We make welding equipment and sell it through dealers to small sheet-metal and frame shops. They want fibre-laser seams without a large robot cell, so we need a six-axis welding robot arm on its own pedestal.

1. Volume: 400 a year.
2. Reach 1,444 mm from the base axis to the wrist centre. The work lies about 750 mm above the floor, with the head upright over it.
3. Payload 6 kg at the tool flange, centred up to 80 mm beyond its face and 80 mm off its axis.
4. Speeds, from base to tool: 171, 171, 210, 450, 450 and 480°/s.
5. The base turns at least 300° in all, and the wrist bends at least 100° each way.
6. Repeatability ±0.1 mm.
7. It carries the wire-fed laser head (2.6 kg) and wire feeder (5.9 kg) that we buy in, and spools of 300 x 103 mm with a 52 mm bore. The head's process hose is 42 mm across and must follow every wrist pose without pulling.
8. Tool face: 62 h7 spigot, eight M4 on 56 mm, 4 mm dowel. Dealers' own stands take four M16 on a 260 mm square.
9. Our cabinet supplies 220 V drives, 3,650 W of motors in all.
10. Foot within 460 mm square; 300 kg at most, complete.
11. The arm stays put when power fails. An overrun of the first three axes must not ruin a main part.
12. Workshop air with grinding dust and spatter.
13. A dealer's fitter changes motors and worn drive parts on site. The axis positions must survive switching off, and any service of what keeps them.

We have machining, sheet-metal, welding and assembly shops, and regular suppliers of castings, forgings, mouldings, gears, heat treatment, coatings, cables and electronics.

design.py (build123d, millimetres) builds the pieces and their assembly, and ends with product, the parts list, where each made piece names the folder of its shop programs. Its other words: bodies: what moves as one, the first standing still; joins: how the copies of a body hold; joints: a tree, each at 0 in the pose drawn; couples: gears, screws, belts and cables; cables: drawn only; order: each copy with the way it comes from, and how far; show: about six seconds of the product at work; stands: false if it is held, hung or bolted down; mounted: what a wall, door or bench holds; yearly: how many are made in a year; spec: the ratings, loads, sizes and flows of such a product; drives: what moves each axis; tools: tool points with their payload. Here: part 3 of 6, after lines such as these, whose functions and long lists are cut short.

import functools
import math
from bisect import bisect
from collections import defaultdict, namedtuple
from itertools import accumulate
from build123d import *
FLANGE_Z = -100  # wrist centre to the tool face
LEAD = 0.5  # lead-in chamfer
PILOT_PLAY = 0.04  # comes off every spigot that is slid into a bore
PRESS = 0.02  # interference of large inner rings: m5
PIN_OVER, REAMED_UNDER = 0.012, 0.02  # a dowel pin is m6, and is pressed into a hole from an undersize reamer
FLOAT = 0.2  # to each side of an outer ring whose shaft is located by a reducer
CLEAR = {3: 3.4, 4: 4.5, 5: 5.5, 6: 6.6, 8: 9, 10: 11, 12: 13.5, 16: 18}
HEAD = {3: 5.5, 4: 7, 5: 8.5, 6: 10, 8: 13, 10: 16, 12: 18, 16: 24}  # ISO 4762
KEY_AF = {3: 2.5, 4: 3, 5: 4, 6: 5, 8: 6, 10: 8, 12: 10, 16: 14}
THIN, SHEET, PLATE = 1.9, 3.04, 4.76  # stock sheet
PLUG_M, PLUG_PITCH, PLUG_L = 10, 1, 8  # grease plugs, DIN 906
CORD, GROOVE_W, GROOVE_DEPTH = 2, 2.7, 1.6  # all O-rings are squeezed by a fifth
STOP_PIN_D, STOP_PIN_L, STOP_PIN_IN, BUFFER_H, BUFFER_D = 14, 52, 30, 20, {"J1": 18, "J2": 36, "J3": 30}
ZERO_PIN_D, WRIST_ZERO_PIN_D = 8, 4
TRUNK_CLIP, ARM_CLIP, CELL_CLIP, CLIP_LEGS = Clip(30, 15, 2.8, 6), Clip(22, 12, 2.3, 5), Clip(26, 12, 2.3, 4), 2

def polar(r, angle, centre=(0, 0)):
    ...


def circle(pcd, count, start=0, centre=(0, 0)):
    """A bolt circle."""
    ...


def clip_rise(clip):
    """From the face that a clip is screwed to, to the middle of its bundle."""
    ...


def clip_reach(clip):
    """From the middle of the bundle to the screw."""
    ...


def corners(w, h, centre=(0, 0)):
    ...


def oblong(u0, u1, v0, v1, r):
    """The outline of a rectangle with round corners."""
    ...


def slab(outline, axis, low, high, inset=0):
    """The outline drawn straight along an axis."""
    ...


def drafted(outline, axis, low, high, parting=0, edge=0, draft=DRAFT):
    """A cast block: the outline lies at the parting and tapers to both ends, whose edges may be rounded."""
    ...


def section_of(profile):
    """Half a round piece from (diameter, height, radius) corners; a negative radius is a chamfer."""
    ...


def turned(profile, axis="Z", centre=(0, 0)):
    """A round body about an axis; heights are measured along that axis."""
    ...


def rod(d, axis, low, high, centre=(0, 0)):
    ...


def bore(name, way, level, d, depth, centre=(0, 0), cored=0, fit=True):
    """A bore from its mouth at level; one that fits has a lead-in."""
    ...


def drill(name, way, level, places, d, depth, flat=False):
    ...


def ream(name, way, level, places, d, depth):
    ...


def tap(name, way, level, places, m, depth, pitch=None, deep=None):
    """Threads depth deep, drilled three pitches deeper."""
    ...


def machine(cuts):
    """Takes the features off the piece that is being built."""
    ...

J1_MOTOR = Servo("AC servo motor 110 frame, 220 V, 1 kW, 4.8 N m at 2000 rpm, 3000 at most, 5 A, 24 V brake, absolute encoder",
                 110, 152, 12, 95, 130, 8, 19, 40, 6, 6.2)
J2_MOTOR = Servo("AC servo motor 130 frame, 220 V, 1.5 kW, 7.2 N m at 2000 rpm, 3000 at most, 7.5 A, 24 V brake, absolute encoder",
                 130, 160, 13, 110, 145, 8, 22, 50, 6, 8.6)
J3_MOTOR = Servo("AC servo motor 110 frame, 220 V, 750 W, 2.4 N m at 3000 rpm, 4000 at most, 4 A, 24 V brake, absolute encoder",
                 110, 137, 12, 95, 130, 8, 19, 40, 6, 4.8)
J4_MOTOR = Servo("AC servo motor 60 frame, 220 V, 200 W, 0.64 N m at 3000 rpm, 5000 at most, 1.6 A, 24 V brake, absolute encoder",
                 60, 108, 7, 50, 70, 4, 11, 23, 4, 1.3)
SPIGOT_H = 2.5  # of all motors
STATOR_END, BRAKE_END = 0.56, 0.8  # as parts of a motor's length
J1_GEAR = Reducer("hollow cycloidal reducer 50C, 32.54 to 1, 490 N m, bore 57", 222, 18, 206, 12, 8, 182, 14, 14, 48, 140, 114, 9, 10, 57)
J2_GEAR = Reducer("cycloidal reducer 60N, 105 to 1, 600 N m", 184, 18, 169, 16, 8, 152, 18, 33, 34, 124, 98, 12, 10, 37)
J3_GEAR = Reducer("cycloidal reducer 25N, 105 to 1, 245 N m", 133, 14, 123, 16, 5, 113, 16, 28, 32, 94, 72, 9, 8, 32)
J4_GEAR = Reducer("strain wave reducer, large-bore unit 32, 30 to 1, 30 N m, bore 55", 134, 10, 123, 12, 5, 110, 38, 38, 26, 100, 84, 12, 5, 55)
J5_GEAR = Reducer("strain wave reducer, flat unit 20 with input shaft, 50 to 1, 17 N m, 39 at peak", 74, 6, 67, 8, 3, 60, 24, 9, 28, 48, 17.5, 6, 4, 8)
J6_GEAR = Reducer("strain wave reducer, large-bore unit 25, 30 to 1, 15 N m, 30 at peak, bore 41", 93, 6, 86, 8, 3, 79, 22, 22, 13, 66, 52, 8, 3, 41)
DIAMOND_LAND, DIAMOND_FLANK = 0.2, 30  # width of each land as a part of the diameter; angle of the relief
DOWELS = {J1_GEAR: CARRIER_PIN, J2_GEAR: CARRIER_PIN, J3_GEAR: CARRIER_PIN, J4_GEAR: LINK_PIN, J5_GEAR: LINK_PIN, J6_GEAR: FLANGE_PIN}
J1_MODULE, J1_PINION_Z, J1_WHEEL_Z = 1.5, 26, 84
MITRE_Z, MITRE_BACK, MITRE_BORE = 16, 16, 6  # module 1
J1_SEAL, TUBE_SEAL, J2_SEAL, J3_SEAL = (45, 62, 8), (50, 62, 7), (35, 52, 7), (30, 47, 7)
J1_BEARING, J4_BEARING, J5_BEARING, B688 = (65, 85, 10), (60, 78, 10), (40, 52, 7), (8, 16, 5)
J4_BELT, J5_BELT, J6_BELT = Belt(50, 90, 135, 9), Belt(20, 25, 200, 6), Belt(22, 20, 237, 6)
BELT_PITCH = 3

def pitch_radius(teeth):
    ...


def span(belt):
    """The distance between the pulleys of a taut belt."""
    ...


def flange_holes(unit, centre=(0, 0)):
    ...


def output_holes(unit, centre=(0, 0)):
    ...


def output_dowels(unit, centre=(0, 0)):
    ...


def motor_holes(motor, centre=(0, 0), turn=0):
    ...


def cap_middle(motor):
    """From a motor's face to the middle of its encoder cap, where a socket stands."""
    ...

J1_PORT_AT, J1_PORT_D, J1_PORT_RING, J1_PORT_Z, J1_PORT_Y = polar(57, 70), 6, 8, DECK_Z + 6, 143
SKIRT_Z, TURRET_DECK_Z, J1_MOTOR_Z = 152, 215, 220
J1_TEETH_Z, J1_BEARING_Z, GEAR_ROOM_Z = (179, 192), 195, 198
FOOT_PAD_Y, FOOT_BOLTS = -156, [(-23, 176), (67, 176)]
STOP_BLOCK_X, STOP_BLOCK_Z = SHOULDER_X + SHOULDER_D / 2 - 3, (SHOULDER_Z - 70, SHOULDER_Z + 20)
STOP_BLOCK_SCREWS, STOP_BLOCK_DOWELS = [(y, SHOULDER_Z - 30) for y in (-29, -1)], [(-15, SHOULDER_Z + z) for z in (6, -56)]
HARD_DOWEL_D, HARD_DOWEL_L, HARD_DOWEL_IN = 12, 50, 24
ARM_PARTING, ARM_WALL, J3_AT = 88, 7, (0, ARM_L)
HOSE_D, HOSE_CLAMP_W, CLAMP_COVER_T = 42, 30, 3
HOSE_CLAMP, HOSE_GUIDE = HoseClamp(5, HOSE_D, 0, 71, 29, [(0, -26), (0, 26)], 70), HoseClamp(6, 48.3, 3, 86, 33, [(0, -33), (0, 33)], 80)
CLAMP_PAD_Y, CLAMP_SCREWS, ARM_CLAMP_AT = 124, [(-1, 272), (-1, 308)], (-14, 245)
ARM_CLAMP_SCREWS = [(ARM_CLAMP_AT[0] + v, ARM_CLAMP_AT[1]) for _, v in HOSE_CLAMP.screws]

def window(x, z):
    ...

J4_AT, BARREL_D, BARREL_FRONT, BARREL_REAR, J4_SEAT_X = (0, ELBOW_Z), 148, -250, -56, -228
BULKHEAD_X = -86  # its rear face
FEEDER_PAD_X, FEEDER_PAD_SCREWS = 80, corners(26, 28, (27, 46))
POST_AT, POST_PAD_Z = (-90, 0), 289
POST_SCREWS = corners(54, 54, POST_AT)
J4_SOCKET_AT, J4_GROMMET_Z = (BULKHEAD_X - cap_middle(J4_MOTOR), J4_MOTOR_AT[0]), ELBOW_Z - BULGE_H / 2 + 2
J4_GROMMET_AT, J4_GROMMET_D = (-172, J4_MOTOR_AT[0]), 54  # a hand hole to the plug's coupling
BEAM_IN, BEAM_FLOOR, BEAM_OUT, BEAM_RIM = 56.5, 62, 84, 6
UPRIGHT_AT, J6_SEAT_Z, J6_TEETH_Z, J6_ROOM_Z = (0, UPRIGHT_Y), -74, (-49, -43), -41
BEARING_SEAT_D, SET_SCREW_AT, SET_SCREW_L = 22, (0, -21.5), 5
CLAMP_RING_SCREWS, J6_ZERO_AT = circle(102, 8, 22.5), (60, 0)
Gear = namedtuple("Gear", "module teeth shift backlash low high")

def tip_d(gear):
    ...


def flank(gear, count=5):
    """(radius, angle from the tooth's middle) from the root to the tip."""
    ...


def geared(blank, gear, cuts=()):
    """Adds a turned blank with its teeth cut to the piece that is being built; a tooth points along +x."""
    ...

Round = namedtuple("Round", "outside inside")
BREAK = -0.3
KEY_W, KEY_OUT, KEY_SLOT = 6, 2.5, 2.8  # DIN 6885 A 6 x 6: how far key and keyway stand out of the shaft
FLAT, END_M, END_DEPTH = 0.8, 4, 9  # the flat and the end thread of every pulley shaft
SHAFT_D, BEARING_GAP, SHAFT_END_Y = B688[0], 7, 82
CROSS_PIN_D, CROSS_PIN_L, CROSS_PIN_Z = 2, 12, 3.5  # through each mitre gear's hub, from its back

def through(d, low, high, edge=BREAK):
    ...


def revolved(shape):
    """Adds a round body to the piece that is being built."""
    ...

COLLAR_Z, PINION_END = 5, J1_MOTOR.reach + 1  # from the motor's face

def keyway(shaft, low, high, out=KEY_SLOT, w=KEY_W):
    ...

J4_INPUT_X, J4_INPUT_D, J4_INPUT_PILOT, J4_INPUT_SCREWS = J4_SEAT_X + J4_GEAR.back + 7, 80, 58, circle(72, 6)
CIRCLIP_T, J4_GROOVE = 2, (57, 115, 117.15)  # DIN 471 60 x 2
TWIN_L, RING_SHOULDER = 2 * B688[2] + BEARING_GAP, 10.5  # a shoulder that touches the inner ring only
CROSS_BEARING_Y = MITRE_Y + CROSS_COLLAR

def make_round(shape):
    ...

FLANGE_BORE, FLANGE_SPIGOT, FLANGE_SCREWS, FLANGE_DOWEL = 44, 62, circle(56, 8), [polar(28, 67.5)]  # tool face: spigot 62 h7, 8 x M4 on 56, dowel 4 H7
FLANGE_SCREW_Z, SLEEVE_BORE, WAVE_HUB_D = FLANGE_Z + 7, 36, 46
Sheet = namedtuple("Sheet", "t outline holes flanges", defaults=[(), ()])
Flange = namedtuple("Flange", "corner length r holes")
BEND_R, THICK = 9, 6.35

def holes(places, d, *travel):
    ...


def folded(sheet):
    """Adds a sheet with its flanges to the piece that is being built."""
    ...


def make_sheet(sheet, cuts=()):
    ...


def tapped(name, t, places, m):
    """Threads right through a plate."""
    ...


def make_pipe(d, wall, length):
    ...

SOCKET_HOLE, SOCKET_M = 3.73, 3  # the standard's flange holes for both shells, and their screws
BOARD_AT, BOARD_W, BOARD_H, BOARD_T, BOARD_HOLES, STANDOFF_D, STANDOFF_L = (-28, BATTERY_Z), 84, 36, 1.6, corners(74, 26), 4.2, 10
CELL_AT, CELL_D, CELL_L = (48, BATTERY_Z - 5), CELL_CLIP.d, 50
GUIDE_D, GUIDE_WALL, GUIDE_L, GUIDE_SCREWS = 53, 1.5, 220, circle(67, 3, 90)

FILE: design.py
# Head bracket, from the wrist centre
BRACKET_W, BRACKET_T, BRACKET_TOP, BRACKET_X = 70, 12, FLANGE_Z + 2, (-95, 89)
HEAD_X, HEAD_FACE, HEAD_PLATE_LOW = -167, -105, -180
BRACKET_SCREWS = [(x, BRACKET_TOP - BRACKET_T / 2) for x in (-60, -12, 76)]  # the middle one lies between two flange screws, away from the dowel
HEAD_PLATE_SCREWS = [((HEAD_FACE + BRACKET_X[0]) / 2, z) for z in (-112, -168)]
HEAD_SCREWS = corners(32, 40, (0, -146))
BRACKET_CUTS = [bore("flange spigot", "+Z", BRACKET_TOP, FLANGE_SPIGOT, 2), bore("cable way", "+Z", FLANGE_Z, FLANGE_BORE, BRACKET_T - 1.5, fit=False),
                drill("flange screws", "+Z", FLANGE_Z, FLANGE_SCREWS, CLEAR[4], BRACKET_T - 1), ream("dowel", "+Z", FLANGE_Z, FLANGE_DOWEL, 4, 6),
                ream("J6 zero", "+Z", BRACKET_TOP, [J6_ZERO_AT], WRIST_ZERO_PIN_D, BRACKET_T + 0.2),
                *(tap("web screws", way, side * BRACKET_W / 2, BRACKET_SCREWS, 4, 9) for way, side in (("-Y", -1), ("+Y", 1)))]
HEAD_PLATE_CUTS = [drill("head screws", "+X", BRACKET_X[0], HEAD_SCREWS, CLEAR[5], 11),
                   *(tap("web screws", way, side * BRACKET_W / 2, HEAD_PLATE_SCREWS, 4, 11) for way, side in (("-Y", -1), ("+Y", 1)))]
HEAD_WEB = Sheet(THICK, [(HEAD_FACE - 2, HEAD_PLATE_LOW, 3), (-92, HEAD_PLATE_LOW, 8), (4, -133, 220),
                         (BRACKET_X[1], -119, 5), (BRACKET_X[1], BRACKET_TOP + 0.5, 3), (HEAD_FACE - 2, BRACKET_TOP + 0.5, 3)],
                 [(-70, -136, 34), (-26, -122, 22), *holes(BRACKET_SCREWS + HEAD_PLATE_SCREWS, CLEAR[4])])


STOP_BLOCK_Y, STOP_BLOCK_W, STOP_BLOCK_H, STOP_BLOCK_GRIP = (-39, 37), 35, STOP_BLOCK_Z[1] - STOP_BLOCK_Z[0], 22
STOP_BLOCK_MITRE = 15  # the far end is sawn back under the buffer's place, so the J1 motor lifts out past it
STOP_BLOCK_FOOT_Y = STOP_BLOCK_Y[1] - STOP_BLOCK_H * math.tan(math.radians(STOP_BLOCK_MITRE))
STOP_BLOCK = [(STOP_BLOCK_Y[0], STOP_BLOCK_Z[0]), (STOP_BLOCK_FOOT_Y, STOP_BLOCK_Z[0]), *((y, STOP_BLOCK_Z[1]) for y in STOP_BLOCK_Y[::-1])]
STOP_BLOCK_CUTS = [drill("screws", "+X", STOP_BLOCK_X + STOP_BLOCK_W, STOP_BLOCK_SCREWS, CLEAR[8], STOP_BLOCK_W + 1),
                   drill("their heads", "+X", STOP_BLOCK_X + STOP_BLOCK_W, STOP_BLOCK_SCREWS, 14, STOP_BLOCK_W - STOP_BLOCK_GRIP, flat=True),
                   ream("dowels", "+X", STOP_BLOCK_X + STOP_BLOCK_W, STOP_BLOCK_DOWELS, HARD_DOWEL_D + REAMED_UNDER, STOP_BLOCK_W + 0.5)]


def make_bar(x, z, cuts):
    with BuildPart() as bar:
        with BuildSketch(Plane.XY.offset(z[0])), Locations((sum(x) / 2, 0)):
            Rectangle(x[1] - x[0], BRACKET_W)
        extrude(amount=z[1] - z[0])
        machine(cuts)
    return bar.part


def make_stop_block():
    with BuildPart() as block:  # of J2
        with BuildSketch(Plane.YZ.offset(STOP_BLOCK_X)):
            Polygon(*STOP_BLOCK, align=None)
        extrude(amount=STOP_BLOCK_W)
        machine(STOP_BLOCK_CUTS)
    return block.part


def make_flange_plate():
    return make_bar(BRACKET_X, (BRACKET_TOP - BRACKET_T, BRACKET_TOP), BRACKET_CUTS)


def make_head_plate():
    return make_bar((HEAD_FACE, BRACKET_X[0]), (HEAD_PLATE_LOW, BRACKET_TOP), HEAD_PLATE_CUTS)


def make_head_web():
    return make_sheet(HEAD_WEB)


# Feeder bracket and hose post on the elbow, clamp plate on the lower arm
BEND = THICK + BEND_R
SHELF_Z, SHELF_Y, FEEDER_X, GUSSET_Y = 110, (-118, 50), (69, 262), -106
FEEDER_SCREWS = corners(80, 110, (160, -24))
PIN_RELIEF, PIN_RELIEF_Z = 6, min(z for _, z in FEEDER_PAD_SCREWS)  # below its screws the far edge slants away from the tip of the J3 stop pin
FEEDER_BRACKET = Sheet(THICK, [(SHELF_Y[0], -12, 5), (SHELF_Y[1] - PIN_RELIEF, -12, 5), (SHELF_Y[1], PIN_RELIEF_Z),
                               (SHELF_Y[1], SHELF_Z - BEND), (SHELF_Y[0], SHELF_Z - BEND)],
                       holes(FEEDER_PAD_SCREWS, CLEAR[6]),
                       [Flange(3, FEEDER_X[1] - FEEDER_PAD_X - BEND, 5, [(SHELF_Y[1] - y, x - FEEDER_PAD_X - BEND, CLEAR[6]) for x, y in FEEDER_SCREWS])])
GUSSET_X, GUSSET_Z = FEEDER_PAD_X + THICK, SHELF_Z - THICK
FEEDER_GUSSET = Sheet(PLATE, [(GUSSET_X, -6), (GUSSET_X + 6, -6), (230, GUSSET_Z - 6), (230, GUSSET_Z), (GUSSET_X + 10, GUSSET_Z), (GUSSET_X, GUSSET_Z - 10)])
POST_D, POST_WALL, POST_L = 48.3, 3.2, 200
POST_FOOT = Sheet(PLATE, oblong(-33, 33, -33, 33, 5), [(0, 0, 10), *holes([(x - POST_AT[0], y) for x, y in POST_SCREWS], CLEAR[5])])
POST_TOP = Sheet(12.7, [(-16, -45, 5), (16, -45, 5), (27, 0, 26), (16, 45, 5), (-16, 45, 5), (-27, 0, 26)])  # a driver passes it to the foot's screws

POST_TOP_CUTS = [tapped("guide screws", POST_TOP.t, HOSE_GUIDE.screws, 6)]  # outside the tube's weld
CLAMP_PLATE = Sheet(THICK, oblong(-52, 24, 228, 322, 8), holes(CLAMP_SCREWS, CLEAR[6]))
CLAMP_PLATE_CUTS = [tapped("clamp screws", THICK, ARM_CLAMP_SCREWS, 6)]


def make_feeder_bracket():
    return make_sheet(FEEDER_BRACKET)


def make_feeder_gusset():
    return make_sheet(FEEDER_GUSSET)


def make_post_foot():
    return make_sheet(POST_FOOT)


def make_post_tube():
    return make_pipe(POST_D, POST_WALL, POST_L)


def make_post_top():
    return make_sheet(POST_TOP, POST_TOP_CUTS)


def make_clamp_plate():
    return make_sheet(CLAMP_PLATE, CLAMP_PLATE_CUTS)


# Spool arm, its foot, the rail and the ring plate on the turret
FOOT_X, FOOT_TOP, FOOT_EDGE_Y, SPOOL_ARM_Y, SPOOL_ARM_X = (-52, 84), 226, -216, -166, (-8, 112)
SPOOL_BOLTS, SPOOL_AT, TAB_ROOT, TAB_L, LINER_OUT = [(14, -199), (64, -199)], (172, 406), [(322, 585), (286, 610)], 106, 88
SPOOL_FOOT = Sheet(THICK, [(FOOT_X[0], 160, 5), (FOOT_X[1], 160, 5), (FOOT_X[1], FOOT_TOP - BEND), (FOOT_X[0], FOOT_TOP - BEND)], holes(FOOT_BOLTS, CLEAR[8]),
                   [Flange(2, FOOT_PAD_Y - BEND - FOOT_EDGE_Y, 5, [(FOOT_X[1] - x, FOOT_PAD_Y - BEND - y, CLEAR[8]) for x, y in SPOOL_BOLTS])])
SPOOL_ARM = Sheet(THICK, [(SPOOL_ARM_X[0], FOOT_TOP + BEND), (SPOOL_ARM_X[1], FOOT_TOP + BEND), (SPOOL_ARM_X[1], 248, 12), (178, 325, 150),
                          (306, 562, 40), *TAB_ROOT, (267, 583, 12), (184, 580, 20), (18, 272, 30), (SPOOL_ARM_X[0], 252, 10)],
                  [(*SPOOL_AT, CLEAR[12])], [Flange(0, SPOOL_ARM_Y - BEND - FOOT_EDGE_Y, 5,
                                                    [(x - SPOOL_ARM_X[0], SPOOL_ARM_Y - BEND - y, CLEAR[8]) for x, y in SPOOL_BOLTS]),
                                             Flange(5, TAB_L, 12, [(math.dist(*TAB_ROOT) / 2, LINER_OUT, 10.5)])])
RAIL_D, RAIL_WALL, RAIL_R, RAIL_LEGS = 26.9, 2.6, 110, (174, 56)
RAIL_START = (-16, -191, FOOT_TOP + RAIL_D / 2)
RAIL_END = (RAIL_START[0] - RAIL_LEGS[0] - RAIL_R, RAIL_START[1] + RAIL_R + RAIL_LEGS[1], RAIL_START[2])
LUG_SCREWS = [(-26, 0), (26, 0)]
RAIL_LUG, RAIL_LUG_CUTS = Sheet(THICK, oblong(-36, 36, -20, 20, 8)), [tapped("ring plate screws", THICK, LUG_SCREWS, 5)]
RING_AT, RING_TILT = (-59, 127), -20  # from the rail's end
RING_CORNERS = [(*polar(math.hypot(u, v), math.degrees(math.atan2(v, u)) + RING_TILT, RING_AT), 6) for u, v in corners(116, 150)]
RING_PLATE = Sheet(THICK, [(-38, -20, 6), (38, -20, 6), (38, 18, 10), (-15, 78, 10), *RING_CORNERS[2:], RING_CORNERS[0], (-55, 46, 8)],
                   [(*polar(10, 90 + RING_TILT, RING_AT), 62), *holes(LUG_SCREWS, CLEAR[5])])


def make_spool_foot():
    return make_sheet(SPOOL_FOOT)


def make_spool_arm():
    return make_sheet(SPOOL_ARM)


def make_rail():
    with BuildPart() as rail:
        with BuildLine() as path:
            FilletPolyline((0, 0), (-RAIL_LEGS[0] - RAIL_R, 0), (-RAIL_LEGS[0] - RAIL_R, RAIL_R + RAIL_LEGS[1]), radius=RAIL_R)
        with BuildSketch(Plane.YZ):
            Circle(RAIL_D / 2)
            Circle(RAIL_D / 2 - RAIL_WALL, mode=Mode.SUBTRACT)
        sweep(path=path.line)
    return rail.part


def make_rail_lug():
    return make_sheet(RAIL_LUG, RAIL_LUG_CUTS)


def make_ring_plate():
    return make_sheet(RING_PLATE)


# ---------------------------------------------------------------- standard parts
def lathe_body(*profile):
    """Adds a body of revolution to the piece that is being built."""
    revolve(section_of(list(profile)), Axis.Z)


def hexagon(af, low, high):
    return slab(circle(af / math.cos(math.radians(30)), 6), "Z", low, high)


def shank(m, length):
    return [(0, -length), (m, -length, -min(0.12 * m, 0.6)), (m, 0)]


BUTTON = {3: (5.7, 1.65, 2), 4: (7.6, 2.2, 2.5), 5: (9.5, 2.75, 3)}  # ISO 7380: head, height, key
NUT = {6: (10, 5.2), 8: (13, 6.8), 10: (16, 5), 12: (18, 10.8), 16: (24, 14.8)}  # ISO 4032, M10 thin ISO 4035
WASHER = {4: (4.3, 9, 0.8), 5: (5.3, 10, 1), 16: (17, 30, 3)}  # ISO 7089
LARGE_WASHER, BONDED_SEAL, ANCHOR_WASHER = (4.3, 12, 1), (6.7, 10, 1), (17, 40, 6)


@functools.cache
def make_screw(m, length):
    with BuildPart() as screw:
        lathe_body(*shank(m, length), (HEAD[m], 0), (HEAD[m], m, -m / 10), (0, m))
        add(hexagon(KEY_AF[m], 0.45 * m, m), mode=Mode.SUBTRACT)
    return screw.part


@functools.cache
def make_button_screw(m, length):
    d, h, key = BUTTON[m]
    with BuildPart() as screw:
        lathe_body(*shank(m, length), (d, 0), (d, 0.15 * h), (0.9 * d, 0.45 * h), (0.5 * d, h), (0, h))
        add(hexagon(key, 0.4 * h, h), mode=Mode.SUBTRACT)
    return screw.part


@functools.cache
def make_nut(m):
    af, h = NUT[m]
    with BuildPart() as nut:
        lathe_body((m, 0), (1.2 * af, 0, -0.1 * af), (1.2 * af, h, -0.1 * af), (m, h))
        add(hexagon(af, 0, h), mode=Mode.INTERSECT)
    return nut.part


@functools.cache
def make_washer(size):
    return make_pipe(size[1], (size[1] - size[0]) / 2, size[2])


@functools.cache
def make_dowel(d, length):
    with BuildPart() as dowel:
        revolved(Round(through(d, 0, length, -d / 10), []))
    return dowel.part


@functools.cache
def make_diamond_pin(size):
    """A round shank that ends below the face it is pressed into, and a head that is relieved to two lands, which look along y."""
    neck, head, land, slope = size.sunk - LEAD, size.d - size.play, DIAMOND_LAND * size.d, math.tan(math.radians(DIAMOND_FLANK))
    tip = (math.sqrt(head ** 2 - land ** 2) + land / slope) / 2
    with BuildPart() as pin:
        lathe_body((0, neck), (head, neck), (head, size.length, -size.d / 10), (0, size.length))
        add(slab([(tip * slope, 0), (0, tip), (-tip * slope, 0), (0, -tip)], "Z", neck, size.length), mode=Mode.INTERSECT)
        lathe_body((0, 0), (size.d, 0, -size.d / 10), (size.d, neck), (0, neck))
    return pin.part


def make_anchor_rod():
    with BuildPart() as stud:
        lathe_body(*shank(16, ANCHOR_UP), (0, 0))
    return stud.part


def make_grease_plug():
    with BuildPart() as plug:
        lathe_body(*shank(PLUG_M, PLUG_L), (0, 0))
        add(hexagon(5, -4, 0), mode=Mode.SUBTRACT)
    return plug.part


def make_set_screw():
    with BuildPart() as screw:
        lathe_body(*shank(4, SET_SCREW_L), (0, 0))
        add(hexagon(2, -2, 0), mode=Mode.SUBTRACT)
    return screw.part


def make_buffer(d):
    return make_round(Round(through(d, 0, BUFFER_H, -LEAD), through(STOP_PIN_D - 0.5, 0, BUFFER_H, 0)))  # stretched over its pin


def make_cross_pin():
    with BuildPart() as pin:
        revolved(Round(through(CROSS_PIN_D, -CROSS_PIN_L / 2, CROSS_PIN_L / 2, -0.15), through(CROSS_PIN_D - 0.8, -CROSS_PIN_L / 2, CROSS_PIN_L / 2, 0)))
    return pin.part


def make_circlip():
    with BuildPart() as ring:
        with BuildSketch():
            with Locations((-1.2, 0)):
                Circle(33.1)
            with Locations((31.5, 0)):
                RectangleRounded(8.4, 16.3, 2)
            Circle(J4_GROOVE[0] / 2, mode=Mode.SUBTRACT)
            with Locations((32, 0)):
                Rectangle(12, 6.3, mode=Mode.SUBTRACT)
            with Locations((32.2, -5.6), (32.2, 5.6)):
                Circle(1.25, mode=Mode.SUBTRACT)
        extrude(amount=CIRCLIP_T)
    return ring.part


def make_standoff():
    return make_pipe(STANDOFF_D, (STANDOFF_D - 3) / 2, STANDOFF_L)


ANCHOR_L, ANCHOR_UP = 165, 60  # the rest stands in the concrete, and isn't drawn


def make_o_ring(d):
    with BuildPart() as ring:
        Torus((d + CORD) / 2, CORD / 2)
    return ring.part


def make_seal(size):
    """DIN 3760 A, with its lip toward +z."""
    d, od, w = size
    room = od - d
    with BuildPart() as seal:
        lathe_body((d + 0.3 * room, 0), (od, 0, BREAK), (od, w, BREAK), (d + 0.76 * room, w), (d + 0.72 * room, 0.28 * w),
                   (d + 0.42 * room, 0.28 * w), (d + 0.42 * room, 0.95 * w), (d + 0.2 * room, 0.95 * w), (d, 0.72 * w))
    return seal.part


def make_cap(d):
    with BuildPart() as cap:
        lathe_body((0, 0), (d, 0, BREAK), (d, CAP_H, BREAK), (d - 3, CAP_H), (d - 3, 1.2), (0, 1.2))
    return cap.part


def make_zero_plug():
    """Closes the hole of the J5 setting pin, which opens into the belt's room."""
    return make_round(Round([*through(WRIST_ZERO_PIN_D + 0.1, -6, 0, 0), *through(7, 0, 1.5)], []))


CAP_H, INNER_RING_D = 4, {B688: 10.6}


def raceway(d, z, size, rollers):
    """The room that a row of balls or crossed rollers runs in."""
    if rollers:
        return turned([(d - size, z), (d, z - size / 2), (d + size, z), (d, z + size / 2)])
    return Pos(0, 0, z) * Solid.make_torus(d / 2, size / 2)


def rolling_row(d, z, size, rollers):
    return [raceway(d, z, size, True)] if rollers else [Pos(*p, z) * Solid.make_sphere(size / 2) for p in circle(d, min(round(2 * d / size), 20))]


@functools.cache
def make_bearing_ring(size, outer, sealed=False):
    """One ring of a bearing; the inner ring of a large one carries the row."""
    d, od, w = size
    pitch, row = (d + od) / 2, (od - d) / 4
    with BuildPart() as ring:
        if size in INNER_RING_D and outer:
            revolved(Round(through(od, 0, w), through(pitch + 0.8 * row if sealed else INNER_RING_D[size] + 0.4, 0, w, 0)))
            if sealed:  # the row between its two seals
                revolved(Round(through(pitch + row, 0.4, w - 0.4, 0), through(INNER_RING_D[size] + 0.1, 0.4, w - 0.4, 0)))
        elif size in INNER_RING_D:
            revolved(Round(through(INNER_RING_D[size], 0, w, 0), through(d, 0, w)))
        elif outer:
            revolved(Round(through(od, 0, w), through(pitch + 0.5 * row, 0, w, 0)))
            add(raceway(pitch, w / 2, row + 0.06, False), mode=Mode.SUBTRACT)
            for z in (0.4, w - 1.2) * sealed:  # its two seals
                revolved(Round(through(pitch + row, z, z + 0.8, 0), through(pitch - 0.5 * row + 0.1, z, z + 0.8, 0)))
        else:
            revolved(Round(through(pitch - 0.5 * row, 0, w, 0), through(d, 0, w)))
            add(rolling_row(pitch, w / 2, row, False))
    return ring.part


# ---------------------------------------------------------------- servo motors, from the flange face, shaft along +z
END_THREAD = {6: 14, 4: END_DEPTH}
SOCKET_RISE, SOCKET_L, POWER_M, ENCODER_M, HYBRID_M = 15, 26, 23, 17, 15  # angled M23 and M17 sockets, straight M15 ones
LEAD_WAY = {J1_MOTOR: 1, J2_MOTOR: 1, J3_MOTOR: -1}  # along y; the small motors have one straight socket


def motor_section(motor):
    """The square body, hollowed at its corners for the screws."""
    relief = HEAD[motor.screw] / 2 + 1
    half, nook = motor.frame / 2, motor.pcd / math.sqrt(8) - relief
    quarter = [(half, nook, 2), (nook, nook, relief), (nook, half, 2)]
    return [(*polar(math.hypot(u, v), math.degrees(math.atan2(v, u)) + 90 * k), r) for k in range(4) for u, v, r in quarter]


def rotor_profile(motor, play=0):
    """Tail, magnet drum and front journal."""
    tail, journal, drum = motor.shaft * 0.7 + play, motor.shaft + 3 + play, motor.frame * 0.45 + 6 * play
    rear, front = -STATOR_END * motor.length + 8 - 5 * play, -motor.flange - 4 + 5 * play
    return [(0, -BRAKE_END * motor.length + 1 - 10 * play), (tail, -BRAKE_END * motor.length + 1 - 10 * play),
            (tail, rear), (drum, rear), (drum, front), (journal, front)], journal


def socket_at(motor, power):
    """Where the face of a large motor's socket lies, or a small motor's only one."""
    z = -motor.length * (STATOR_END + BRAKE_END) / 2 if power else -cap_middle(motor)
    if motor not in LEAD_WAY:
        return motor.frame / 2 - 1, 0, z
    return motor.frame * (0.5 if power else 0.4) + SOCKET_RISE + 4, LEAD_WAY[motor] * SOCKET_L, z


def add_socket(motor, power):
    x, y, z = socket_at(motor, power)
    m = POWER_M if power else ENCODER_M
    add(slab(corners(m + 2, m + 2, (0, z)), "X", x - SOCKET_RISE - 8, x - SOCKET_RISE))
    add(rod(m - 1, "X", x - SOCKET_RISE, x, (0, z)))
    add(turned([(0, -y / 2), (m, -y / 2, 5), (m, y, -LEAD), (0, y)], "Y", (x, z)))


@functools.cache
def make_stator(motor):
    half, (inside, journal) = motor.frame / 2, rotor_profile(motor, 0.1)
    with BuildPart() as stator:
        folded(Sheet(-motor.flange, oblong(-half, half, -half, half, motor.frame / 22), holes(motor_holes(motor), CLEAR[motor.screw])))
        add(slab(motor_section(motor), "Z", -STATOR_END * motor.length, -motor.flange))
        revolved(Round([(motor.spigot - PILOT_PLAY, 0), (motor.spigot - PILOT_PLAY, SPIGOT_H, -LEAD)], []))
        add(turned([*inside, (journal, COLLAR_Z), (0, COLLAR_Z)]), mode=Mode.SUBTRACT)
    return stator.part


@functools.cache
def make_rotor(motor):
    inside, journal = rotor_profile(motor)
    collar = COLLAR_Z if motor in LEAD_WAY else PULLEY_STEP  # gear or pulley is drawn against it
    with BuildPart() as rotor:
        lathe_body(*inside, (journal, collar), (motor.shaft - 0.02, collar), (motor.shaft - 0.02, motor.reach, BREAK), (0, motor.reach))
        if motor in LEAD_WAY:
            add(slab(oblong(-KEY_W / 2 + 0.02, KEY_W / 2 - 0.02, collar + 3, motor.reach - 3, 2.9), "X", 0, motor.shaft / 2 + KEY_OUT))
        else:
            add(slab(corners(10, 20, (motor.shaft / 2 - FLAT + 5, 0)), "Z", PULLEY_STEP, motor.reach), mode=Mode.SUBTRACT)
        machine([tap("end screw", "+Z", motor.reach, [(0, 0)], motor.end, END_THREAD[motor.end])])
    return rotor.part


@functools.cache
def make_brake(motor):
    with BuildPart() as brake:
        add(slab(motor_section(motor), "Z", -BRAKE_END * motor.length, -STATOR_END * motor.length, 0.6))
        chamfer(brake.faces().sort_by(Axis.Z)[0].edges(), 0.8)
        add(rod(motor.shaft * 0.7 + 0.1, "Z", -motor.length, 0), mode=Mode.SUBTRACT)
        if motor in LEAD_WAY:
            add_socket(motor, True)
    return brake.part


@functools.cache
def make_encoder(motor):
    d, end, foot = 0.8 * motor.frame, -motor.length, -BRAKE_END * motor.length
    with BuildPart() as encoder:
        lathe_body((0, end + 1), (0.45 * d, end + 1), (0.47 * d, end), (d - 2, end, d / 16), (d, foot), (0, foot))
        if motor in LEAD_WAY:
            add_socket(motor, False)
            for at in circle(0.72 * d, 4, 45):  # screws of the cap
                add(rod(9, "Z", end, end + 4, at).cut(rod(7, "Z", end + 0.5, end + 4, at)), mode=Mode.SUBTRACT)
        else:
            x, y, z = socket_at(motor, False)
            add(rod(HYBRID_D, "X", 8, x, (y, z)))
            add(rod(HYBRID_M, "X", x - PLUG_GRIP - 1, x, (y, z)), mode=Mode.SUBTRACT)
    return encoder.part


PLUG_REACH, PLUG_GRIP = 42, 8
HYBRID_D, HYBRID_NECK, HYBRID_ARM = 18, 41, 26


def make_hybrid_plug():
    """Its two leads leave side by side along +x."""
    with BuildPart() as plug:
        lathe_body(*shank(HYBRID_M, PLUG_GRIP), (HYBRID_D, 0), (HYBRID_D, HYBRID_NECK + 9, 3), (0, HYBRID_NECK + 9))
        add(turned([(0, 0), (16, 0), (16, 16), (14.5, 16), (14, HYBRID_ARM, 1), (0, HYBRID_ARM)], "X", (0, HYBRID_NECK)))
    return plug.part


@functools.cache
def make_motor_plug(m):
    with BuildPart() as plug:
        lathe_body((0, 0), (m, 0), (m, -PLUG_GRIP), (m + 4, -PLUG_GRIP, -LEAD), (m + 4, 8, -LEAD), (m, 8),
                   (m, 26, -1), (m - 5, 26), (m - 5, PLUG_REACH - PLUG_GRIP, 2), (0, PLUG_REACH - PLUG_GRIP))
    return plug.part


# ---------------------------------------------------------------- reducers, from the seat of the flange, output along +z
CYCLOIDAL, OUT_THREAD = (J1_GEAR, J2_GEAR, J3_GEAR), {10: 18, 8: 15, 5: 10, 4: 7, 3: 7}
INPUT_GEAR_L, INPUT_HUB = 4, {J2_MOTOR: J2_SEAL[0], J3_MOTOR: J3_SEAL[0]}
CENTRE_HUB_D, WAVE_D = 80, {J4_GEAR: 70, J5_GEAR: 36, J6_GEAR: 56}
INPUT_COLLAR, END_WALL = {J5_GEAR: 11, J6_GEAR: WAVE_HUB_D + 3}, 5  # the collar runs in the unit's end wall; pulley or gear sits against it


def flipped(places):
    """Places as they lie in a frame that looks the other way."""
    return [(u, -v) for u, v in places]


def case_ends(unit):
    return (-unit.back, unit.pilot) if unit == J5_GEAR else (-unit.pilot, unit.out - 6)


def row_size(unit):
    return max(round((unit.body - unit.out_d) * 0.3), 3)


def bearing_heights(unit):
    """A preloaded pair in the cycloidal units, one row of crossed rollers in the strain wave units."""
    (low, high), room = case_ends(unit), row_size(unit) / 2 + 3
    return [low + room, high - room] if unit in CYCLOIDAL else [high - room]


def o_rings(unit):
    """Bores of the O-rings on the spigot, and in the output face inside its screws."""
    return unit.body - 2 * CORD, unit.bore + 8


@functools.cache
def make_case(unit):
    (low, high), d, row = case_ends(unit), unit.body - PILOT_PLAY, row_size(unit)
    flange = -unit.thick if unit == J5_GEAR else 0
    with BuildPart() as case:
        revolved(Round([(d, low, -LEAD), (d, flange), *through(unit.flange, flange, flange + unit.thick, -LEAD), (d, flange + unit.thick), (d, high, -LEAD)],
                       through(unit.out_d + 0.2, low, high, 0)))
        if unit in INPUT_COLLAR:
            revolved(Round(through(d - 4, low, low + END_WALL, 0), through(INPUT_COLLAR[unit] + 0.1, low, low + END_WALL, 0)))
        if unit in CYCLOIDAL:
            groove = -unit.pilot / 2 - GROOVE_W / 2, -unit.pilot / 2 + GROOVE_W / 2
            add(rod(unit.flange, "Z", *groove).cut(rod(unit.body - 2 * GROOVE_DEPTH, "Z", *groove)), mode=Mode.SUBTRACT)
        add([rod(unit.out_d + 2 * row, "Z", z - row / 2 - 1, z + row / 2 + 1) for z in bearing_heights(unit)], mode=Mode.SUBTRACT)
        machine([drill("flange screws", "+Z", flange + unit.thick, flange_holes(unit), CLEAR[unit.screw], unit.thick)])
    return case.part


@functools.cache
def make_main_bearing(unit):
    row = row_size(unit)
    with BuildPart() as bearing:
        revolved(Round(through(unit.out_d + 2 * row, -row / 2 - 1, row / 2 + 1), through(unit.out_d + 0.4, -row / 2 - 1, row / 2 + 1, 0)))
        add(rolling_row(unit.out_d, 0, row, unit not in CYCLOIDAL))
    return bearing.part


@functools.cache
def make_output(unit):
    """The carrier of a cycloidal unit, or the flexspline and output ring of a strain wave unit."""
    low = END_WALL + 1 - unit.back if unit in INPUT_COLLAR else -unit.back
    recess = (CENTRE_HUB_D, low + 16) if unit == J1_GEAR else (WAVE_D[unit], unit.out - 14) if unit in WAVE_D else None
    inside = [(recess[0] + 0.1, low), (recess[0] + 0.1, recess[1]), (unit.bore, recess[1])] if recess else [(unit.bore, low, -1)]
    with BuildPart() as output:
        revolved(Round(through(unit.out_d - PILOT_PLAY, low, unit.out, -LEAD), [*inside, (unit.bore, unit.out, -LEAD)]))
        add([raceway(unit.out_d, z, row_size(unit) + 0.06, unit not in CYCLOIDAL) for z in bearing_heights(unit)], mode=Mode.SUBTRACT)
        cuts = [tap("output screws", "+Z", unit.out, flipped(output_holes(unit)), unit.out_screw, OUT_THREAD[unit.out_screw]),
                drill("dowels", "+Z", unit.out, flipped(output_dowels(unit)), DOWELS[unit].d, DOWELS[unit].length / 2, flat=True)]
        if unit in CYCLOIDAL:
            groove = o_rings(unit)[1] + CORD
            add(rod(groove + GROOVE_W, "Z", unit.out - GROOVE_DEPTH, unit.out).cut(rod(groove - GROOVE_W, "Z", 0, unit.out)), mode=Mode.SUBTRACT)
        if unit == J1_GEAR:
            cuts.append(drill("grease way", "+Z", unit.out, flipped([J1_PORT_AT]), J1_PORT_D, unit.out + unit.back))
        machine(cuts)
    return output.part


J1_WHEEL_TEETH = Gear(J1_MODULE, J1_WHEEL_Z, 0, 0.08, SKIRT_Z - J1_TEETH_Z[1], SKIRT_Z - J1_TEETH_Z[0])


def make_centre_gear():
    """Its hub stands in the reducer's own bearing, which carries its weight; the journal takes the second bearing, in the turret."""
    teeth, end, shoulder, journal = J1_WHEEL_TEETH, 15.5 - J1_GEAR.back, SKIRT_Z - J1_BEARING_Z, J1_BEARING[0] + PRESS
    top = shoulder - J1_BEARING[2]
    outside = [(journal, top, -LEAD), (journal, shoulder), *through(70, shoulder, teeth.low, 0),
               *through(tip_d(teeth), teeth.low, teeth.high, 0), (CENTRE_HUB_D, teeth.high), (CENTRE_HUB_D, end, -LEAD)]
    with BuildPart() as gear:
        geared(Round(outside, through(J1_GEAR.bore, top, end, -LEAD)), teeth)
    return gear.part


@functools.cache
def make_input_gear(motor):
    """From the motor's face; a draw screw pulls it against the shaft's collar."""
    floor, end = motor.reach + 0.5, motor.reach + INPUT_GEAR_L
    with BuildPart() as gear:
        revolved(Round(through(INPUT_HUB[motor], COLLAR_Z, end, -1),
                       [(motor.shaft, COLLAR_Z, BREAK), (motor.shaft, floor), (CLEAR[motor.end], floor), (CLEAR[motor.end], end)]))
        add(keyway(motor.shaft, 0, floor), mode=Mode.SUBTRACT)
    return gear.part


def make_j4_wave_generator():
    face_z, d = J4_SEAT_X - J4_INPUT_X, WAVE_D[J4_GEAR]
    with BuildPart() as wave:
        revolved(Round([*through(J4_INPUT_D, face_z, -J4_GEAR.back - 0.5), (d, -J4_GEAR.back - 0.5), (d, J4_GEAR.out - 15, -LEAD)],
                       [(J4_INPUT_PILOT, face_z, BREAK), (J4_INPUT_PILOT, face_z + 2.5), (J4_GEAR.bore, face_z + 2.5), (J4_GEAR.bore, J4_GEAR.out - 15)]))
        machine([drill("shaft screws", "-Z", face_z, J4_INPUT_SCREWS, 3, 6.5, flat=True)])
    return wave.part


def make_j6_wave_generator():
    """Its hub carries the ring gear."""
    end, shoulder, low, high = J6_SEAT_Z - J6_TEETH_Z[1] - 1, J6_SEAT_Z - J6_TEETH_Z[0], END_WALL + 0.1 - J6_GEAR.back, J6_GEAR.out - 14.1
    return make_round(Round([(WAVE_HUB_D, end, -LEAD), (WAVE_HUB_D, shoulder), *through(INPUT_COLLAR[J6_GEAR], shoulder, low, 0),
                             *through(WAVE_D[J6_GEAR], low, high, -LEAD)],
                            through(J6_GEAR.bore, end, high)))


def make_j5_wave_generator():
    end, step = BEAM_FLOOR - SHAFT_END_Y, BEAM_FLOOR - OUTER_PULLEY_Y
    with BuildPart() as wave:
        lathe_body((0, end), (SHAFT_D - 0.02, end, BREAK), (SHAFT_D - 0.02, step), *through(INPUT_COLLAR[J5_GEAR], step, 0, 0),
                   (WAVE_D[J5_GEAR], 0, -LEAD), (WAVE_D[J5_GEAR], 12, -LEAD), (0, 12))
        add(slab(corners(10, 20, (SHAFT_D / 2 - FLAT + 5, 0)), "Z", end, step), mode=Mode.SUBTRACT)
        machine([tap("end screw", "-Z", end, [(0, 0)], END_M, END_DEPTH)])
    return wave.part


@functools.cache
def make_mitre_gear():
    """From its back face; the apex lies MITRE_BACK up, and a tooth points along +x."""
    r, teeth = MITRE_Z / 2, Gear(1, MITRE_Z * math.sqrt(2), 0, 0.04, 0, 0)
    cone, toe, pitch = r * math.sqrt(2), 0.7, 360 / MITRE_Z
    root = r - 1.25 / math.sqrt(2), r + 1.25 / math.sqrt(2)  # radius, and distance from the apex
    side = [(math.tan(math.pi / 4 + math.atan(rho / cone - 1)), math.radians(a) * math.sqrt(2)) for rho, a in flank(teeth, 3)]
    rays = [Vector(slope * math.cos(a), slope * math.sin(a), -1) for slope, a in [(side[0][0] - 0.1, side[0][1]), *side]]
    rays = [Vector(v.X, -v.Y, v.Z) for v in rays] + rays[::-1]
    heel = [v * (cone * math.sqrt(2) / (v.X + 1)) for v in rays]  # on the back cone
    tooth = Solid.make_loft([Wire.make_polygon([Vector(0, 0, MITRE_BACK) + v * k for v in heel]) for k in (1, toe)], ruled=True)
    with BuildPart() as gear:
        lathe_body((MITRE_BORE, 0, BREAK), (RING_SHOULDER, 0), (RING_SHOULDER, 1), (13, 1),
                   (13, MITRE_BACK - 2 * r + 6), (2 * root[0] + 0.3, MITRE_BACK - root[1] - 0.25),
                   (2 * toe * root[0] - 0.5, MITRE_BACK - toe * root[1] + 0.3), (MITRE_BORE, MITRE_BACK - toe * root[1] + 0.3))
        add([Rot(0, 0, k * pitch) * tooth for k in range(MITRE_Z)])
        add(rod(CROSS_PIN_D, "X", -r, r, (0, CROSS_PIN_Z)), mode=Mode.SUBTRACT)
    return gear.part


# ---------------------------------------------------------------- belts and pulleys
BELT_BACK, BELT_LAND, BELT_TOOTH, GROOVE = 0.8, -0.38, [(0.95, 0), (0.45, 1.14)], [(1.15, 0), (0.65, 1.28)]  # from the pitch line; half a tooth: along, deep
PULLEY_STEP, PULLEY_RIM, PULLEY_PROUD = 4, 0.7, 0.5  # a small motor's collar ends, and its flat starts, PULLEY_STEP from its face
INNER_PULLEY_Y = BEAM_FLOOR + PULLEY_STEP
OUTER_PULLEY_Y, PULLEY_END_Y = INNER_PULLEY_Y + J5_BELT.width + 2, SHAFT_END_Y + PULLEY_PROUD
# teeth, belt, bore, and from the middle of the belt where its hub starts and ends
Pulley = namedtuple("Pulley", "teeth width bore low high")
BELT_Y = OUTER_PULLEY_Y + J5_BELT.width / 2 + 1
J4_BELT_X = BULKHEAD_X + 12
J4_MOTOR_PULLEY = Pulley(J4_BELT.small, J4_BELT.width, J4_MOTOR.shaft, BULKHEAD_X + PULLEY_STEP - J4_BELT_X,
                         BULKHEAD_X + J4_MOTOR.reach + PULLEY_PROUD - J4_BELT_X)
J4_SHAFT_PULLEY = Pulley(J4_BELT.large, J4_BELT.width, J4_BEARING[0], BULKHEAD_X - FLOAT - J4_BELT_X, J4_INPUT_X + J4_GROOVE[1] - J4_BELT_X)


def wrist_pulley(teeth, low):
    return Pulley(teeth, J5_BELT.width, SHAFT_D, low - BELT_Y, PULLEY_END_Y - BELT_Y)


J5_MOTOR_PULLEY, J5_REDUCER_PULLEY = wrist_pulley(J5_BELT.small, INNER_PULLEY_Y), wrist_pulley(J5_BELT.large, OUTER_PULLEY_Y)
J6_MOTOR_PULLEY, CROSS_PULLEY = wrist_pulley(J6_BELT.small, INNER_PULLEY_Y), wrist_pulley(J6_BELT.large, CROSS_BEARING_Y + TWIN_L)


def make_pulley(pulley, phase=0):
    """The bore's flat lies toward +x, and a groove phase degrees on."""
    r, half = pitch_radius(pulley.teeth), pulley.width / 2 + 1 - PULLEY_RIM
    hub = RING_SHOULDER if pulley.bore == SHAFT_D else pulley.bore + 6
    groove = [(-u, deep) for u, deep in GROOVE] + GROOVE[::-1]
    with BuildPart() as wheel:
        add(slab([polar(r + BELT_LAND - deep, phase + math.degrees((k * BELT_PITCH + u) / r)) for k in range(pulley.teeth) for u, deep in groove],
                 "Z", -half, half))
        add([rod(2 * r + 3.5, "Z", z, z + PULLEY_RIM) for z in (-half - PULLEY_RIM, half)])
        add(rod(hub, "Z", pulley.low, pulley.high))
        hole = rod(pulley.bore, "Z", pulley.low - 1, pulley.high + 1)
        add(hole.cut(slab(corners(10, 20, (pulley.bore / 2 - FLAT + 5.02, 0)), "Z", -50, 50)), mode=Mode.SUBTRACT)
    return wheel.part


def belt_lean(belt):
    return math.asin((pitch_radius(belt.small) - pitch_radius(belt.large)) / span(belt))


def on_belt(belt, s, h):
    """The point s along the belt, clockwise from the top of the small pulley, and h outside the pitch line. The large pulley lies toward +x."""
    r1, r2, c, a = pitch_radius(belt.small), pitch_radius(belt.large), span(belt), belt_lean(belt)
    run, wrap, s = c * math.cos(a), r2 * (math.pi - 2 * a), s % (belt.teeth * BELT_PITCH)
    if s < run:
        return (r1 + h) * math.sin(a) + s * math.cos(a), (r1 + h) * math.cos(a) - s * math.sin(a)
    if s < run + wrap:
        return polar(r2 + h, math.degrees(math.pi / 2 - a - (s - run) / r2), (c, 0))
    if s < 2 * run + wrap:
        return c + (r2 + h) * math.sin(a) - (s - run - wrap) * math.cos(a), -(r2 + h) * math.cos(a) - (s - run - wrap) * math.sin(a)
    return polar(r1 + h, math.degrees(a - math.pi / 2 - (s - 2 * run - wrap) / r1))


def groove_angles(belt):
    """Where a groove of the small and of the large pulley meets a tooth."""
    a = belt_lean(belt)
    return [math.degrees(math.pi / 2 - a - s / pitch_radius(teeth)) for teeth, s in ((belt.small, 0), (belt.large, -span(belt) * math.cos(a)))]


def make_belt(belt):
    r1, r2, c, a = pitch_radius(belt.small) + BELT_BACK, pitch_radius(belt.large) + BELT_BACK, span(belt), math.degrees(belt_lean(belt))
    tooth = [(-u, deep) for u, deep in BELT_TOOTH] + BELT_TOOTH[::-1]
    with BuildPart() as loop:
        with BuildSketch(Plane.XY.offset(-belt.width / 2)):
            with BuildLine():
                small = ThreePointArc(polar(r1, 90 - a), (-r1, 0), polar(r1, a - 90))
                large = ThreePointArc(polar(r2, a - 90, (c, 0)), (c + r2, 0), polar(r2, 90 - a, (c, 0)))
                Line(small @ 1, large @ 0)
                Line(large @ 1, small @ 0)
            make_face()
        extrude(amount=belt.width)
        add(slab([on_belt(belt, k * BELT_PITCH + u, BELT_LAND - deep) for k in range(belt.teeth) for u, deep in tooth], "Z", -belt.width, belt.width),
            mode=Mode.SUBTRACT)
    return loop.part


# ---------------------------------------------------------------- connectors, battery, clips, grommets and hose clamps
SOCKET_FLANGE, SOCKET_PITCH, SOCKET_OUT, SOCKET_IN, BASE_PLUG_L = 3, 1.41, 19, 26, 76  # 1 3/4-18 UNS and 1 1/2-18 UNEF
GLAND_M, GLAND_THREAD, GLAND_H = 16, 8, 20
TERMINAL_T, TERMINAL_D, TERMINAL_L = 0.8, 3.4, 12  # JIS C 2805 R1.25-4, for one core of 0.25 to 1.65 mm2
TRIM_Y, J3_SLEEVE_D, FEEDER_SLEEVE_D, TIE_D = (101, 108), 26, 18, 3
GUARD_HOLE, HOSE_RING_D, HOSE_RING_W, HOSE_RING_GRIP = 20, 60, 20, 1


def make_base_socket(s):
    half = s.flange / 2
    with BuildPart() as socket:
        folded(Sheet(SOCKET_FLANGE, oblong(-half, half, -half, half, 4), holes(corners(s.screws, s.screws), SOCKET_HOLE)))
        lathe_body((0, -SOCKET_IN), (s.d, -SOCKET_IN, -1), (s.d, 0), (s.thread, 0), (s.thread, SOCKET_OUT, -LEAD), (0, SOCKET_OUT))
    return socket.part


def make_base_plug(s):
    with BuildPart() as plug:
        lathe_body((0, 0), (s.thread, 0), (s.thread, -10), (s.nut, -10, -1), (s.nut, 12, -1), (s.nut - 9, 12),
                   (s.nut - 9, 44), (s.nut - 5, 46), (s.nut - 5, 58, -1), (s.nut - 14, 58), (s.nut - 16, BASE_PLUG_L, 3), (0, BASE_PLUG_L))
    return plug.part


def make_cell():
    with BuildPart() as cell:
        revolved(Round(through(CELL_D, -CELL_L / 2, CELL_L / 2, 1.5), []))
    return cell.part

def make_clip(clip):
    """Its legs lie on z = 0 with the screw toward +x, and the bundle runs along y."""
    r, reach = clip_rise(clip), clip_reach(clip)
    with BuildPart() as band:
        end = reach + clip.w / 2
        folded(Sheet(CLIP_LEGS, [(0, -clip.w / 2), (end, -clip.w / 2, 0.45 * clip.w), (end, clip.w / 2, 0.45 * clip.w), (0, clip.w / 2)],
                     [(reach, 0, CLEAR[clip.screw])]))
        add(rod(2 * r - 0.02, "Y", -clip.w / 2, clip.w / 2, (0, r)))
        add(rod(clip.d, "Y", -clip.w, clip.w, (0, r)), mode=Mode.SUBTRACT)
    return band.part


def make_ring_terminal():
    """Its wire leaves along +x."""
    with BuildPart() as terminal:
        folded(Sheet(TERMINAL_T, [(-4, -4, 3.9), (2.5, -4, 4), (5.5, -1.5), (8, -1.5), (8, 1.5), (5.5, 1.5), (2.5, 4, 4), (-4, 4, 3.9)],
                     [(0, 0, WASHER[4][0])]))
        add(rod(TERMINAL_D, "X", 7, TERMINAL_L, (0, TERMINAL_D / 2 + 0.1)))
    return terminal.part


def make_window_trim():
    """Lines the cast edge of a window in the lower arm, from the inside out."""
    with BuildPart() as trim:
        add(drafted(window(0, 0), "Y", 0, 12, ARM_PARTING - sum(TRIM_Y) / 2 + 8))
        add(slab(window(0, 0), "Y", -1, 13, 2.5), mode=Mode.SUBTRACT)
    return trim.part


def make_plug_grommet():
    """Slit, and laid round the plug once its coupling is tight."""
    with BuildPart() as grommet:
        revolved(Round([(J4_GROMMET_D + 0.4, -8, -LEAD), (J4_GROMMET_D + 0.4, 0), (J4_GROMMET_D + 5, 0), (J4_GROMMET_D + 5, 2, 1)], []))
        add(rod(HYBRID_D - 0.6, "Z", -9, 3, (J4_SOCKET_AT[0] - J4_GROMMET_AT[0], 0)), mode=Mode.SUBTRACT)
    return grommet.part


def make_gland():
    with BuildPart() as gland:
        lathe_body((8, -GLAND_THREAD), (GLAND_M, -GLAND_THREAD, -LEAD), (GLAND_M, 0), (19, 0), (19, GLAND_H, 4), (8, GLAND_H))
        add([hexagon(20, z, z + h).cut(rod(18, "Z", 0, GLAND_H)) for z, h in ((0, 3), (8, 7))])
    return gland.part


def make_cable_guard():
    """Lines the guide tube's mouth; the four wrist leads turn freely in it."""
    tight = GUIDE_D - 2 * GUIDE_WALL + 0.4
    with BuildPart() as guard:
        lathe_body((GUARD_HOLE, -10, 4), (tight, -10, -LEAD), (tight, 0), (GUIDE_D + 4, 0), (GUIDE_D + 4, 4, 2), (GUARD_HOLE, 4, 4))
    return guard.part


def clamp_sheet(clamp, t):
    return Sheet(t, [(*p, 3) for p in corners(HOSE_CLAMP_W, clamp.length)], holes(clamp.screws, CLEAR[6]))


def make_clamp_half(clamp):
    """The hose lies along x."""
    with BuildPart() as half:
        folded(clamp_sheet(clamp, clamp.half))
        add(rod(clamp.bore, "X", -HOSE_CLAMP_W, HOSE_CLAMP_W), mode=Mode.SUBTRACT)
        if clamp.mouth:
            fillet([e for e in half.edges().filter_by(GeomType.CIRCLE) if math.isclose(e.radius, clamp.bore / 2)], clamp.mouth)
    return half.part


def make_clamp_cover(clamp):
    return make_sheet(clamp_sheet(clamp, CLAMP_COVER_T))


def make_hose_ring():
    """Its halves are screwed together round the hose and squeeze its sleeve, ahead of the guide on the post."""
    return make_round(Round(through(HOSE_RING_D, 0, HOSE_RING_W, 2), through(HOSE_D - HOSE_RING_GRIP, 0, HOSE_RING_W, 0)))


# ---------------------------------------------------------------- laser head, from its beam axis at the height of the wrist centre
HEAD_BLOCK_Z, HEAD_COLUMN_Z, HOSE_END_Z, NOZZLE_Z, TIP_Z = (-217, -40), 77, (135, 243), -338, -380
HEAD_MOUNT, HEAD_THREAD, WIRE_GUIDE_AT = HEAD_FACE - HEAD_X, 10, (20, 36)
GOOSENECK = [(-30, -18, -150), (-56, -18, -112), (-88, -18, -58), (-117, -18, -84), (-122, -18, -160), (-104, -18, -232), (-86, -18, -268)]
# What screws into the head's body: thread, pitch, axis, from, to, place.
HEAD_STUDS = {"Nozzle tube": (30, 1, "Z", HEAD_BLOCK_Z[0], HEAD_BLOCK_Z[0] + 10, (0, 0)),
              "Hose end": (16, 1, "Z", HOSE_END_Z[0] - 10, HOSE_END_Z[0], (0, 0)), "Wire guide": (5, 0.8, "Z", -214, -204, WIRE_GUIDE_AT),
              "Window drawer": (5, 0.8, "Y", -23, -15, (0, -154)), "Gooseneck lamp": (8, 1.25, "X", -30, -22, GOOSENECK[0][1:])}
HEAD_FITTINGS, FITTING_Y, WOBBLE_AT, WOBBLE_TOP = [(-10, 52), (-10, -14), (14, -182)], -44, (-46, 8), -30  # water in, water out, gas
NOZZLE_STUD, WOBBLE_SCREWS, WOBBLE_X = (16, 1, "Z", NOZZLE_Z, NOZZLE_Z + 10, (0, 0)), [(0, -118), (16, -118)], (-58, -30)


def stud(m, pitch, axis, low, high, place, deeper=0):
    return rod(m, axis, low - deeper, high + deeper, place)


def make_head_body():
    low, high = HEAD_BLOCK_Z
    with BuildPart() as body:
        add(slab(oblong(-30, 30, -27, 27, 3), "Z", low, high))  # mirror and focus block
        add(slab(oblong(28, HEAD_MOUNT, -24, 24, 2), "Z", -205, -100))
        add(slab(oblong(-26, 26, -26, 26, 6), "Z", high, HEAD_COLUMN_Z))  # collimator
        for z in (-196, -92, -44, 14):  # seams of the stacked blocks
            add(slab(corners(70, 70, (-7.5, 0)), "Z", z, z + 1.5).cut(slab(corners(50, 50), "Z", z, z + 1.5)), mode=Mode.SUBTRACT)
        add(slab(oblong(-14, 14, -168, -140, 2), "Y", -28, -23), mode=Mode.SUBTRACT)  # slot of the window drawer
        lathe_body((0, HEAD_COLUMN_Z), (40, HEAD_COLUMN_Z), (40, 96, -2), (30, 96), (30, 112, -1),
                   (22, 112), (22, HOSE_END_Z[0]), (0, HOSE_END_Z[0]))  # QBH fibre socket
        add([turned([(0, FITTING_Y), (8, FITTING_Y), (8, -36), (12, -36, -1), (12, -24), (0, -24)], "Y", at) for at in HEAD_FITTINGS])
        add([rod(5.5, "Y", -28.5, -24, at) for at in corners(44, 60, (0, -104)) + corners(30, 24, (0, 40))[1:3]])
        add([rod(7, "X", -33, -28, (y, -207)) for y in (-17, 17)])  # screw heads of the lowest block, the mount and the fibre socket's lock
        add([rod(7, "Y", -27, -22, (48, z)) for z in (-194, -116)])
        add(rod(8, "Y", -25, -18, (0, 86)))
        add(slab(oblong(WIRE_GUIDE_AT[0] - 8, WIRE_GUIDE_AT[0] + 8, 20, WIRE_GUIDE_AT[1] + 8, 3), "Z", -214, -196))  # holder of the wire guide
        add([stud(*size, 1) for size in HEAD_STUDS.values()], mode=Mode.SUBTRACT)
        machine([tap("bracket screws", "+X", HEAD_MOUNT, HEAD_SCREWS, 5, HEAD_THREAD), tap("motor screws", "-X", WOBBLE_X[1], WOBBLE_SCREWS, 4, HEAD_THREAD)])
    return body.part


def make_window_drawer():
    with BuildPart() as drawer:
        add(slab(oblong(-14, 14, -168, -140, 2), "Y", -31, -23))
        add([rod(10, "Y", -38, -31, (0, -154)), stud(*HEAD_STUDS["Window drawer"])])  # thumb screw
    return drawer.part


def make_nozzle_tube():
    low = HEAD_BLOCK_Z[0]
    with BuildPart() as tube:
        lathe_body((0, NOZZLE_Z), (24, NOZZLE_Z), (34, -322), (34, -300), (39, -300, -1), (39, -286, -1),
                   (34, -286), (34, -250), (41, -250, -1), (41, -232, -1), (36, -232), (36, low), (0, low))
        add(stud(*HEAD_STUDS["Nozzle tube"]))
        add([rod(8, "X", 14, 24, (0, z)) for z in (-316, -274)])  # heads of the screws that lock its length
        add(rod(NOZZLE_STUD[0], "Z", NOZZLE_Z, 0), mode=Mode.SUBTRACT)
    return tube.part


def make_nozzle():
    with BuildPart() as nozzle:
        lathe_body((0, TIP_Z), (8, TIP_Z), (21, -352), (21, NOZZLE_Z), (0, NOZZLE_Z))
        add(stud(*NOZZLE_STUD))
        add(turned([(0, TIP_Z), (4, TIP_Z), (13, NOZZLE_Z + 10), (0, NOZZLE_Z + 10)]), mode=Mode.SUBTRACT)
    return nozzle.part


def make_wire_guide():
    with BuildPart() as guide:
        with BuildLine() as path:
            FilletPolyline((*WIRE_GUIDE_AT, -204), (*WIRE_GUIDE_AT, -330), (5, 9, TIP_Z + 2), radius=40)
        with BuildSketch(Plane.XY.offset(-204)), Locations(WIRE_GUIDE_AT):
            Circle(2.5)
        sweep(path=path.line)
    return guide.part


def make_wobble_motor():
    with BuildPart() as motor:
        add(turned([(0, -112), (31, -112, -1), (31, -62, -1), (24, -62), (24, -54), (31, -54, -1), (31, WOBBLE_TOP, 3), (0, WOBBLE_TOP)], "Z", WOBBLE_AT))
        add(slab(oblong(*WOBBLE_X, -7, 23, 2), "Z", -124, -104))
        machine([drill("screws", "-X", WOBBLE_X[0], WOBBLE_SCREWS, CLEAR[4], 30)])
    return motor.part


def make_hose_end():
    low, high = HOSE_END_Z
    with BuildPart() as end:
        lathe_body((0, low), (58, low, 4), (58, 150), (46, 154), (46, 166), (90, 172, 6), (94, 216, 6), (70, 222), (66, high, 5), (0, high))
        add(stud(*HEAD_STUDS["Hose end"]))
    return end.part


def make_gooseneck():
    with BuildPart() as neck:
        with BuildLine() as path:
            Spline(*GOOSENECK, tangents=[(-1, 0, 0.2), (1, 0, -2)])
        with BuildSketch(Plane(origin=GOOSENECK[0], z_dir=path.line % 0)):
            Circle(6)
        sweep(path=path.line)
        add(rod(16, "X", -36, -24, GOOSENECK[0][1:]))
        add(slab(corners(20, 40, (-20, -18)), "Z", -170, -130), mode=Mode.SUBTRACT)
        add(stud(*HEAD_STUDS["Gooseneck lamp"]))
        add(Plane(origin=GOOSENECK[-1], z_dir=(1, 0, -2)) * turned([(0, -4), (14, -4), (26, 10), (26, 36, -1), (22, 36), (22, 34), (0, 34)]))
    return neck.part


# ---------------------------------------------------------------- wire feeder, from the J3 axis, and spool holder
FEEDER_Y = (-130, SHELF_Y[1])  # its far side ends with the shelf, and passes beside the lower arm when J3 runs into its stop
FEEDER_SPLIT_Y, CHASSIS_Z, FEEDER_TOP, WIRE_AT = -72, SHELF_Z + 12, 288, (-101, 186)
NOSE_L, NOSE_M, FEEDER_THREAD, FEEDER_GLAND_AT = 24, 12, 10, (28, 168)
SPINDLE_M, SPINDLE_STUD, SPINDLE_D = 12, 20, 20
HUB_FLANGE_Z, SPOOL_W = 11, 103  # takes an ISO 544 spool S300: 300 x 103, bore 52
HUB_L = HUB_FLANGE_Z + SPOOL_W
HUB_THREAD = (48, 3, "Z", HUB_L, HUB_L + 12, (0, 0))  # of the nut that keeps the spool on


def make_feeder_chassis():
    with BuildPart() as chassis:
        add(slab(oblong(*FEEDER_X, *FEEDER_Y, 3), "Z", SHELF_Z, CHASSIS_Z))
        machine([drill("screws", "-Z", SHELF_Z, FEEDER_SCREWS, CLEAR[6], CHASSIS_Z - SHELF_Z)])
    return chassis.part
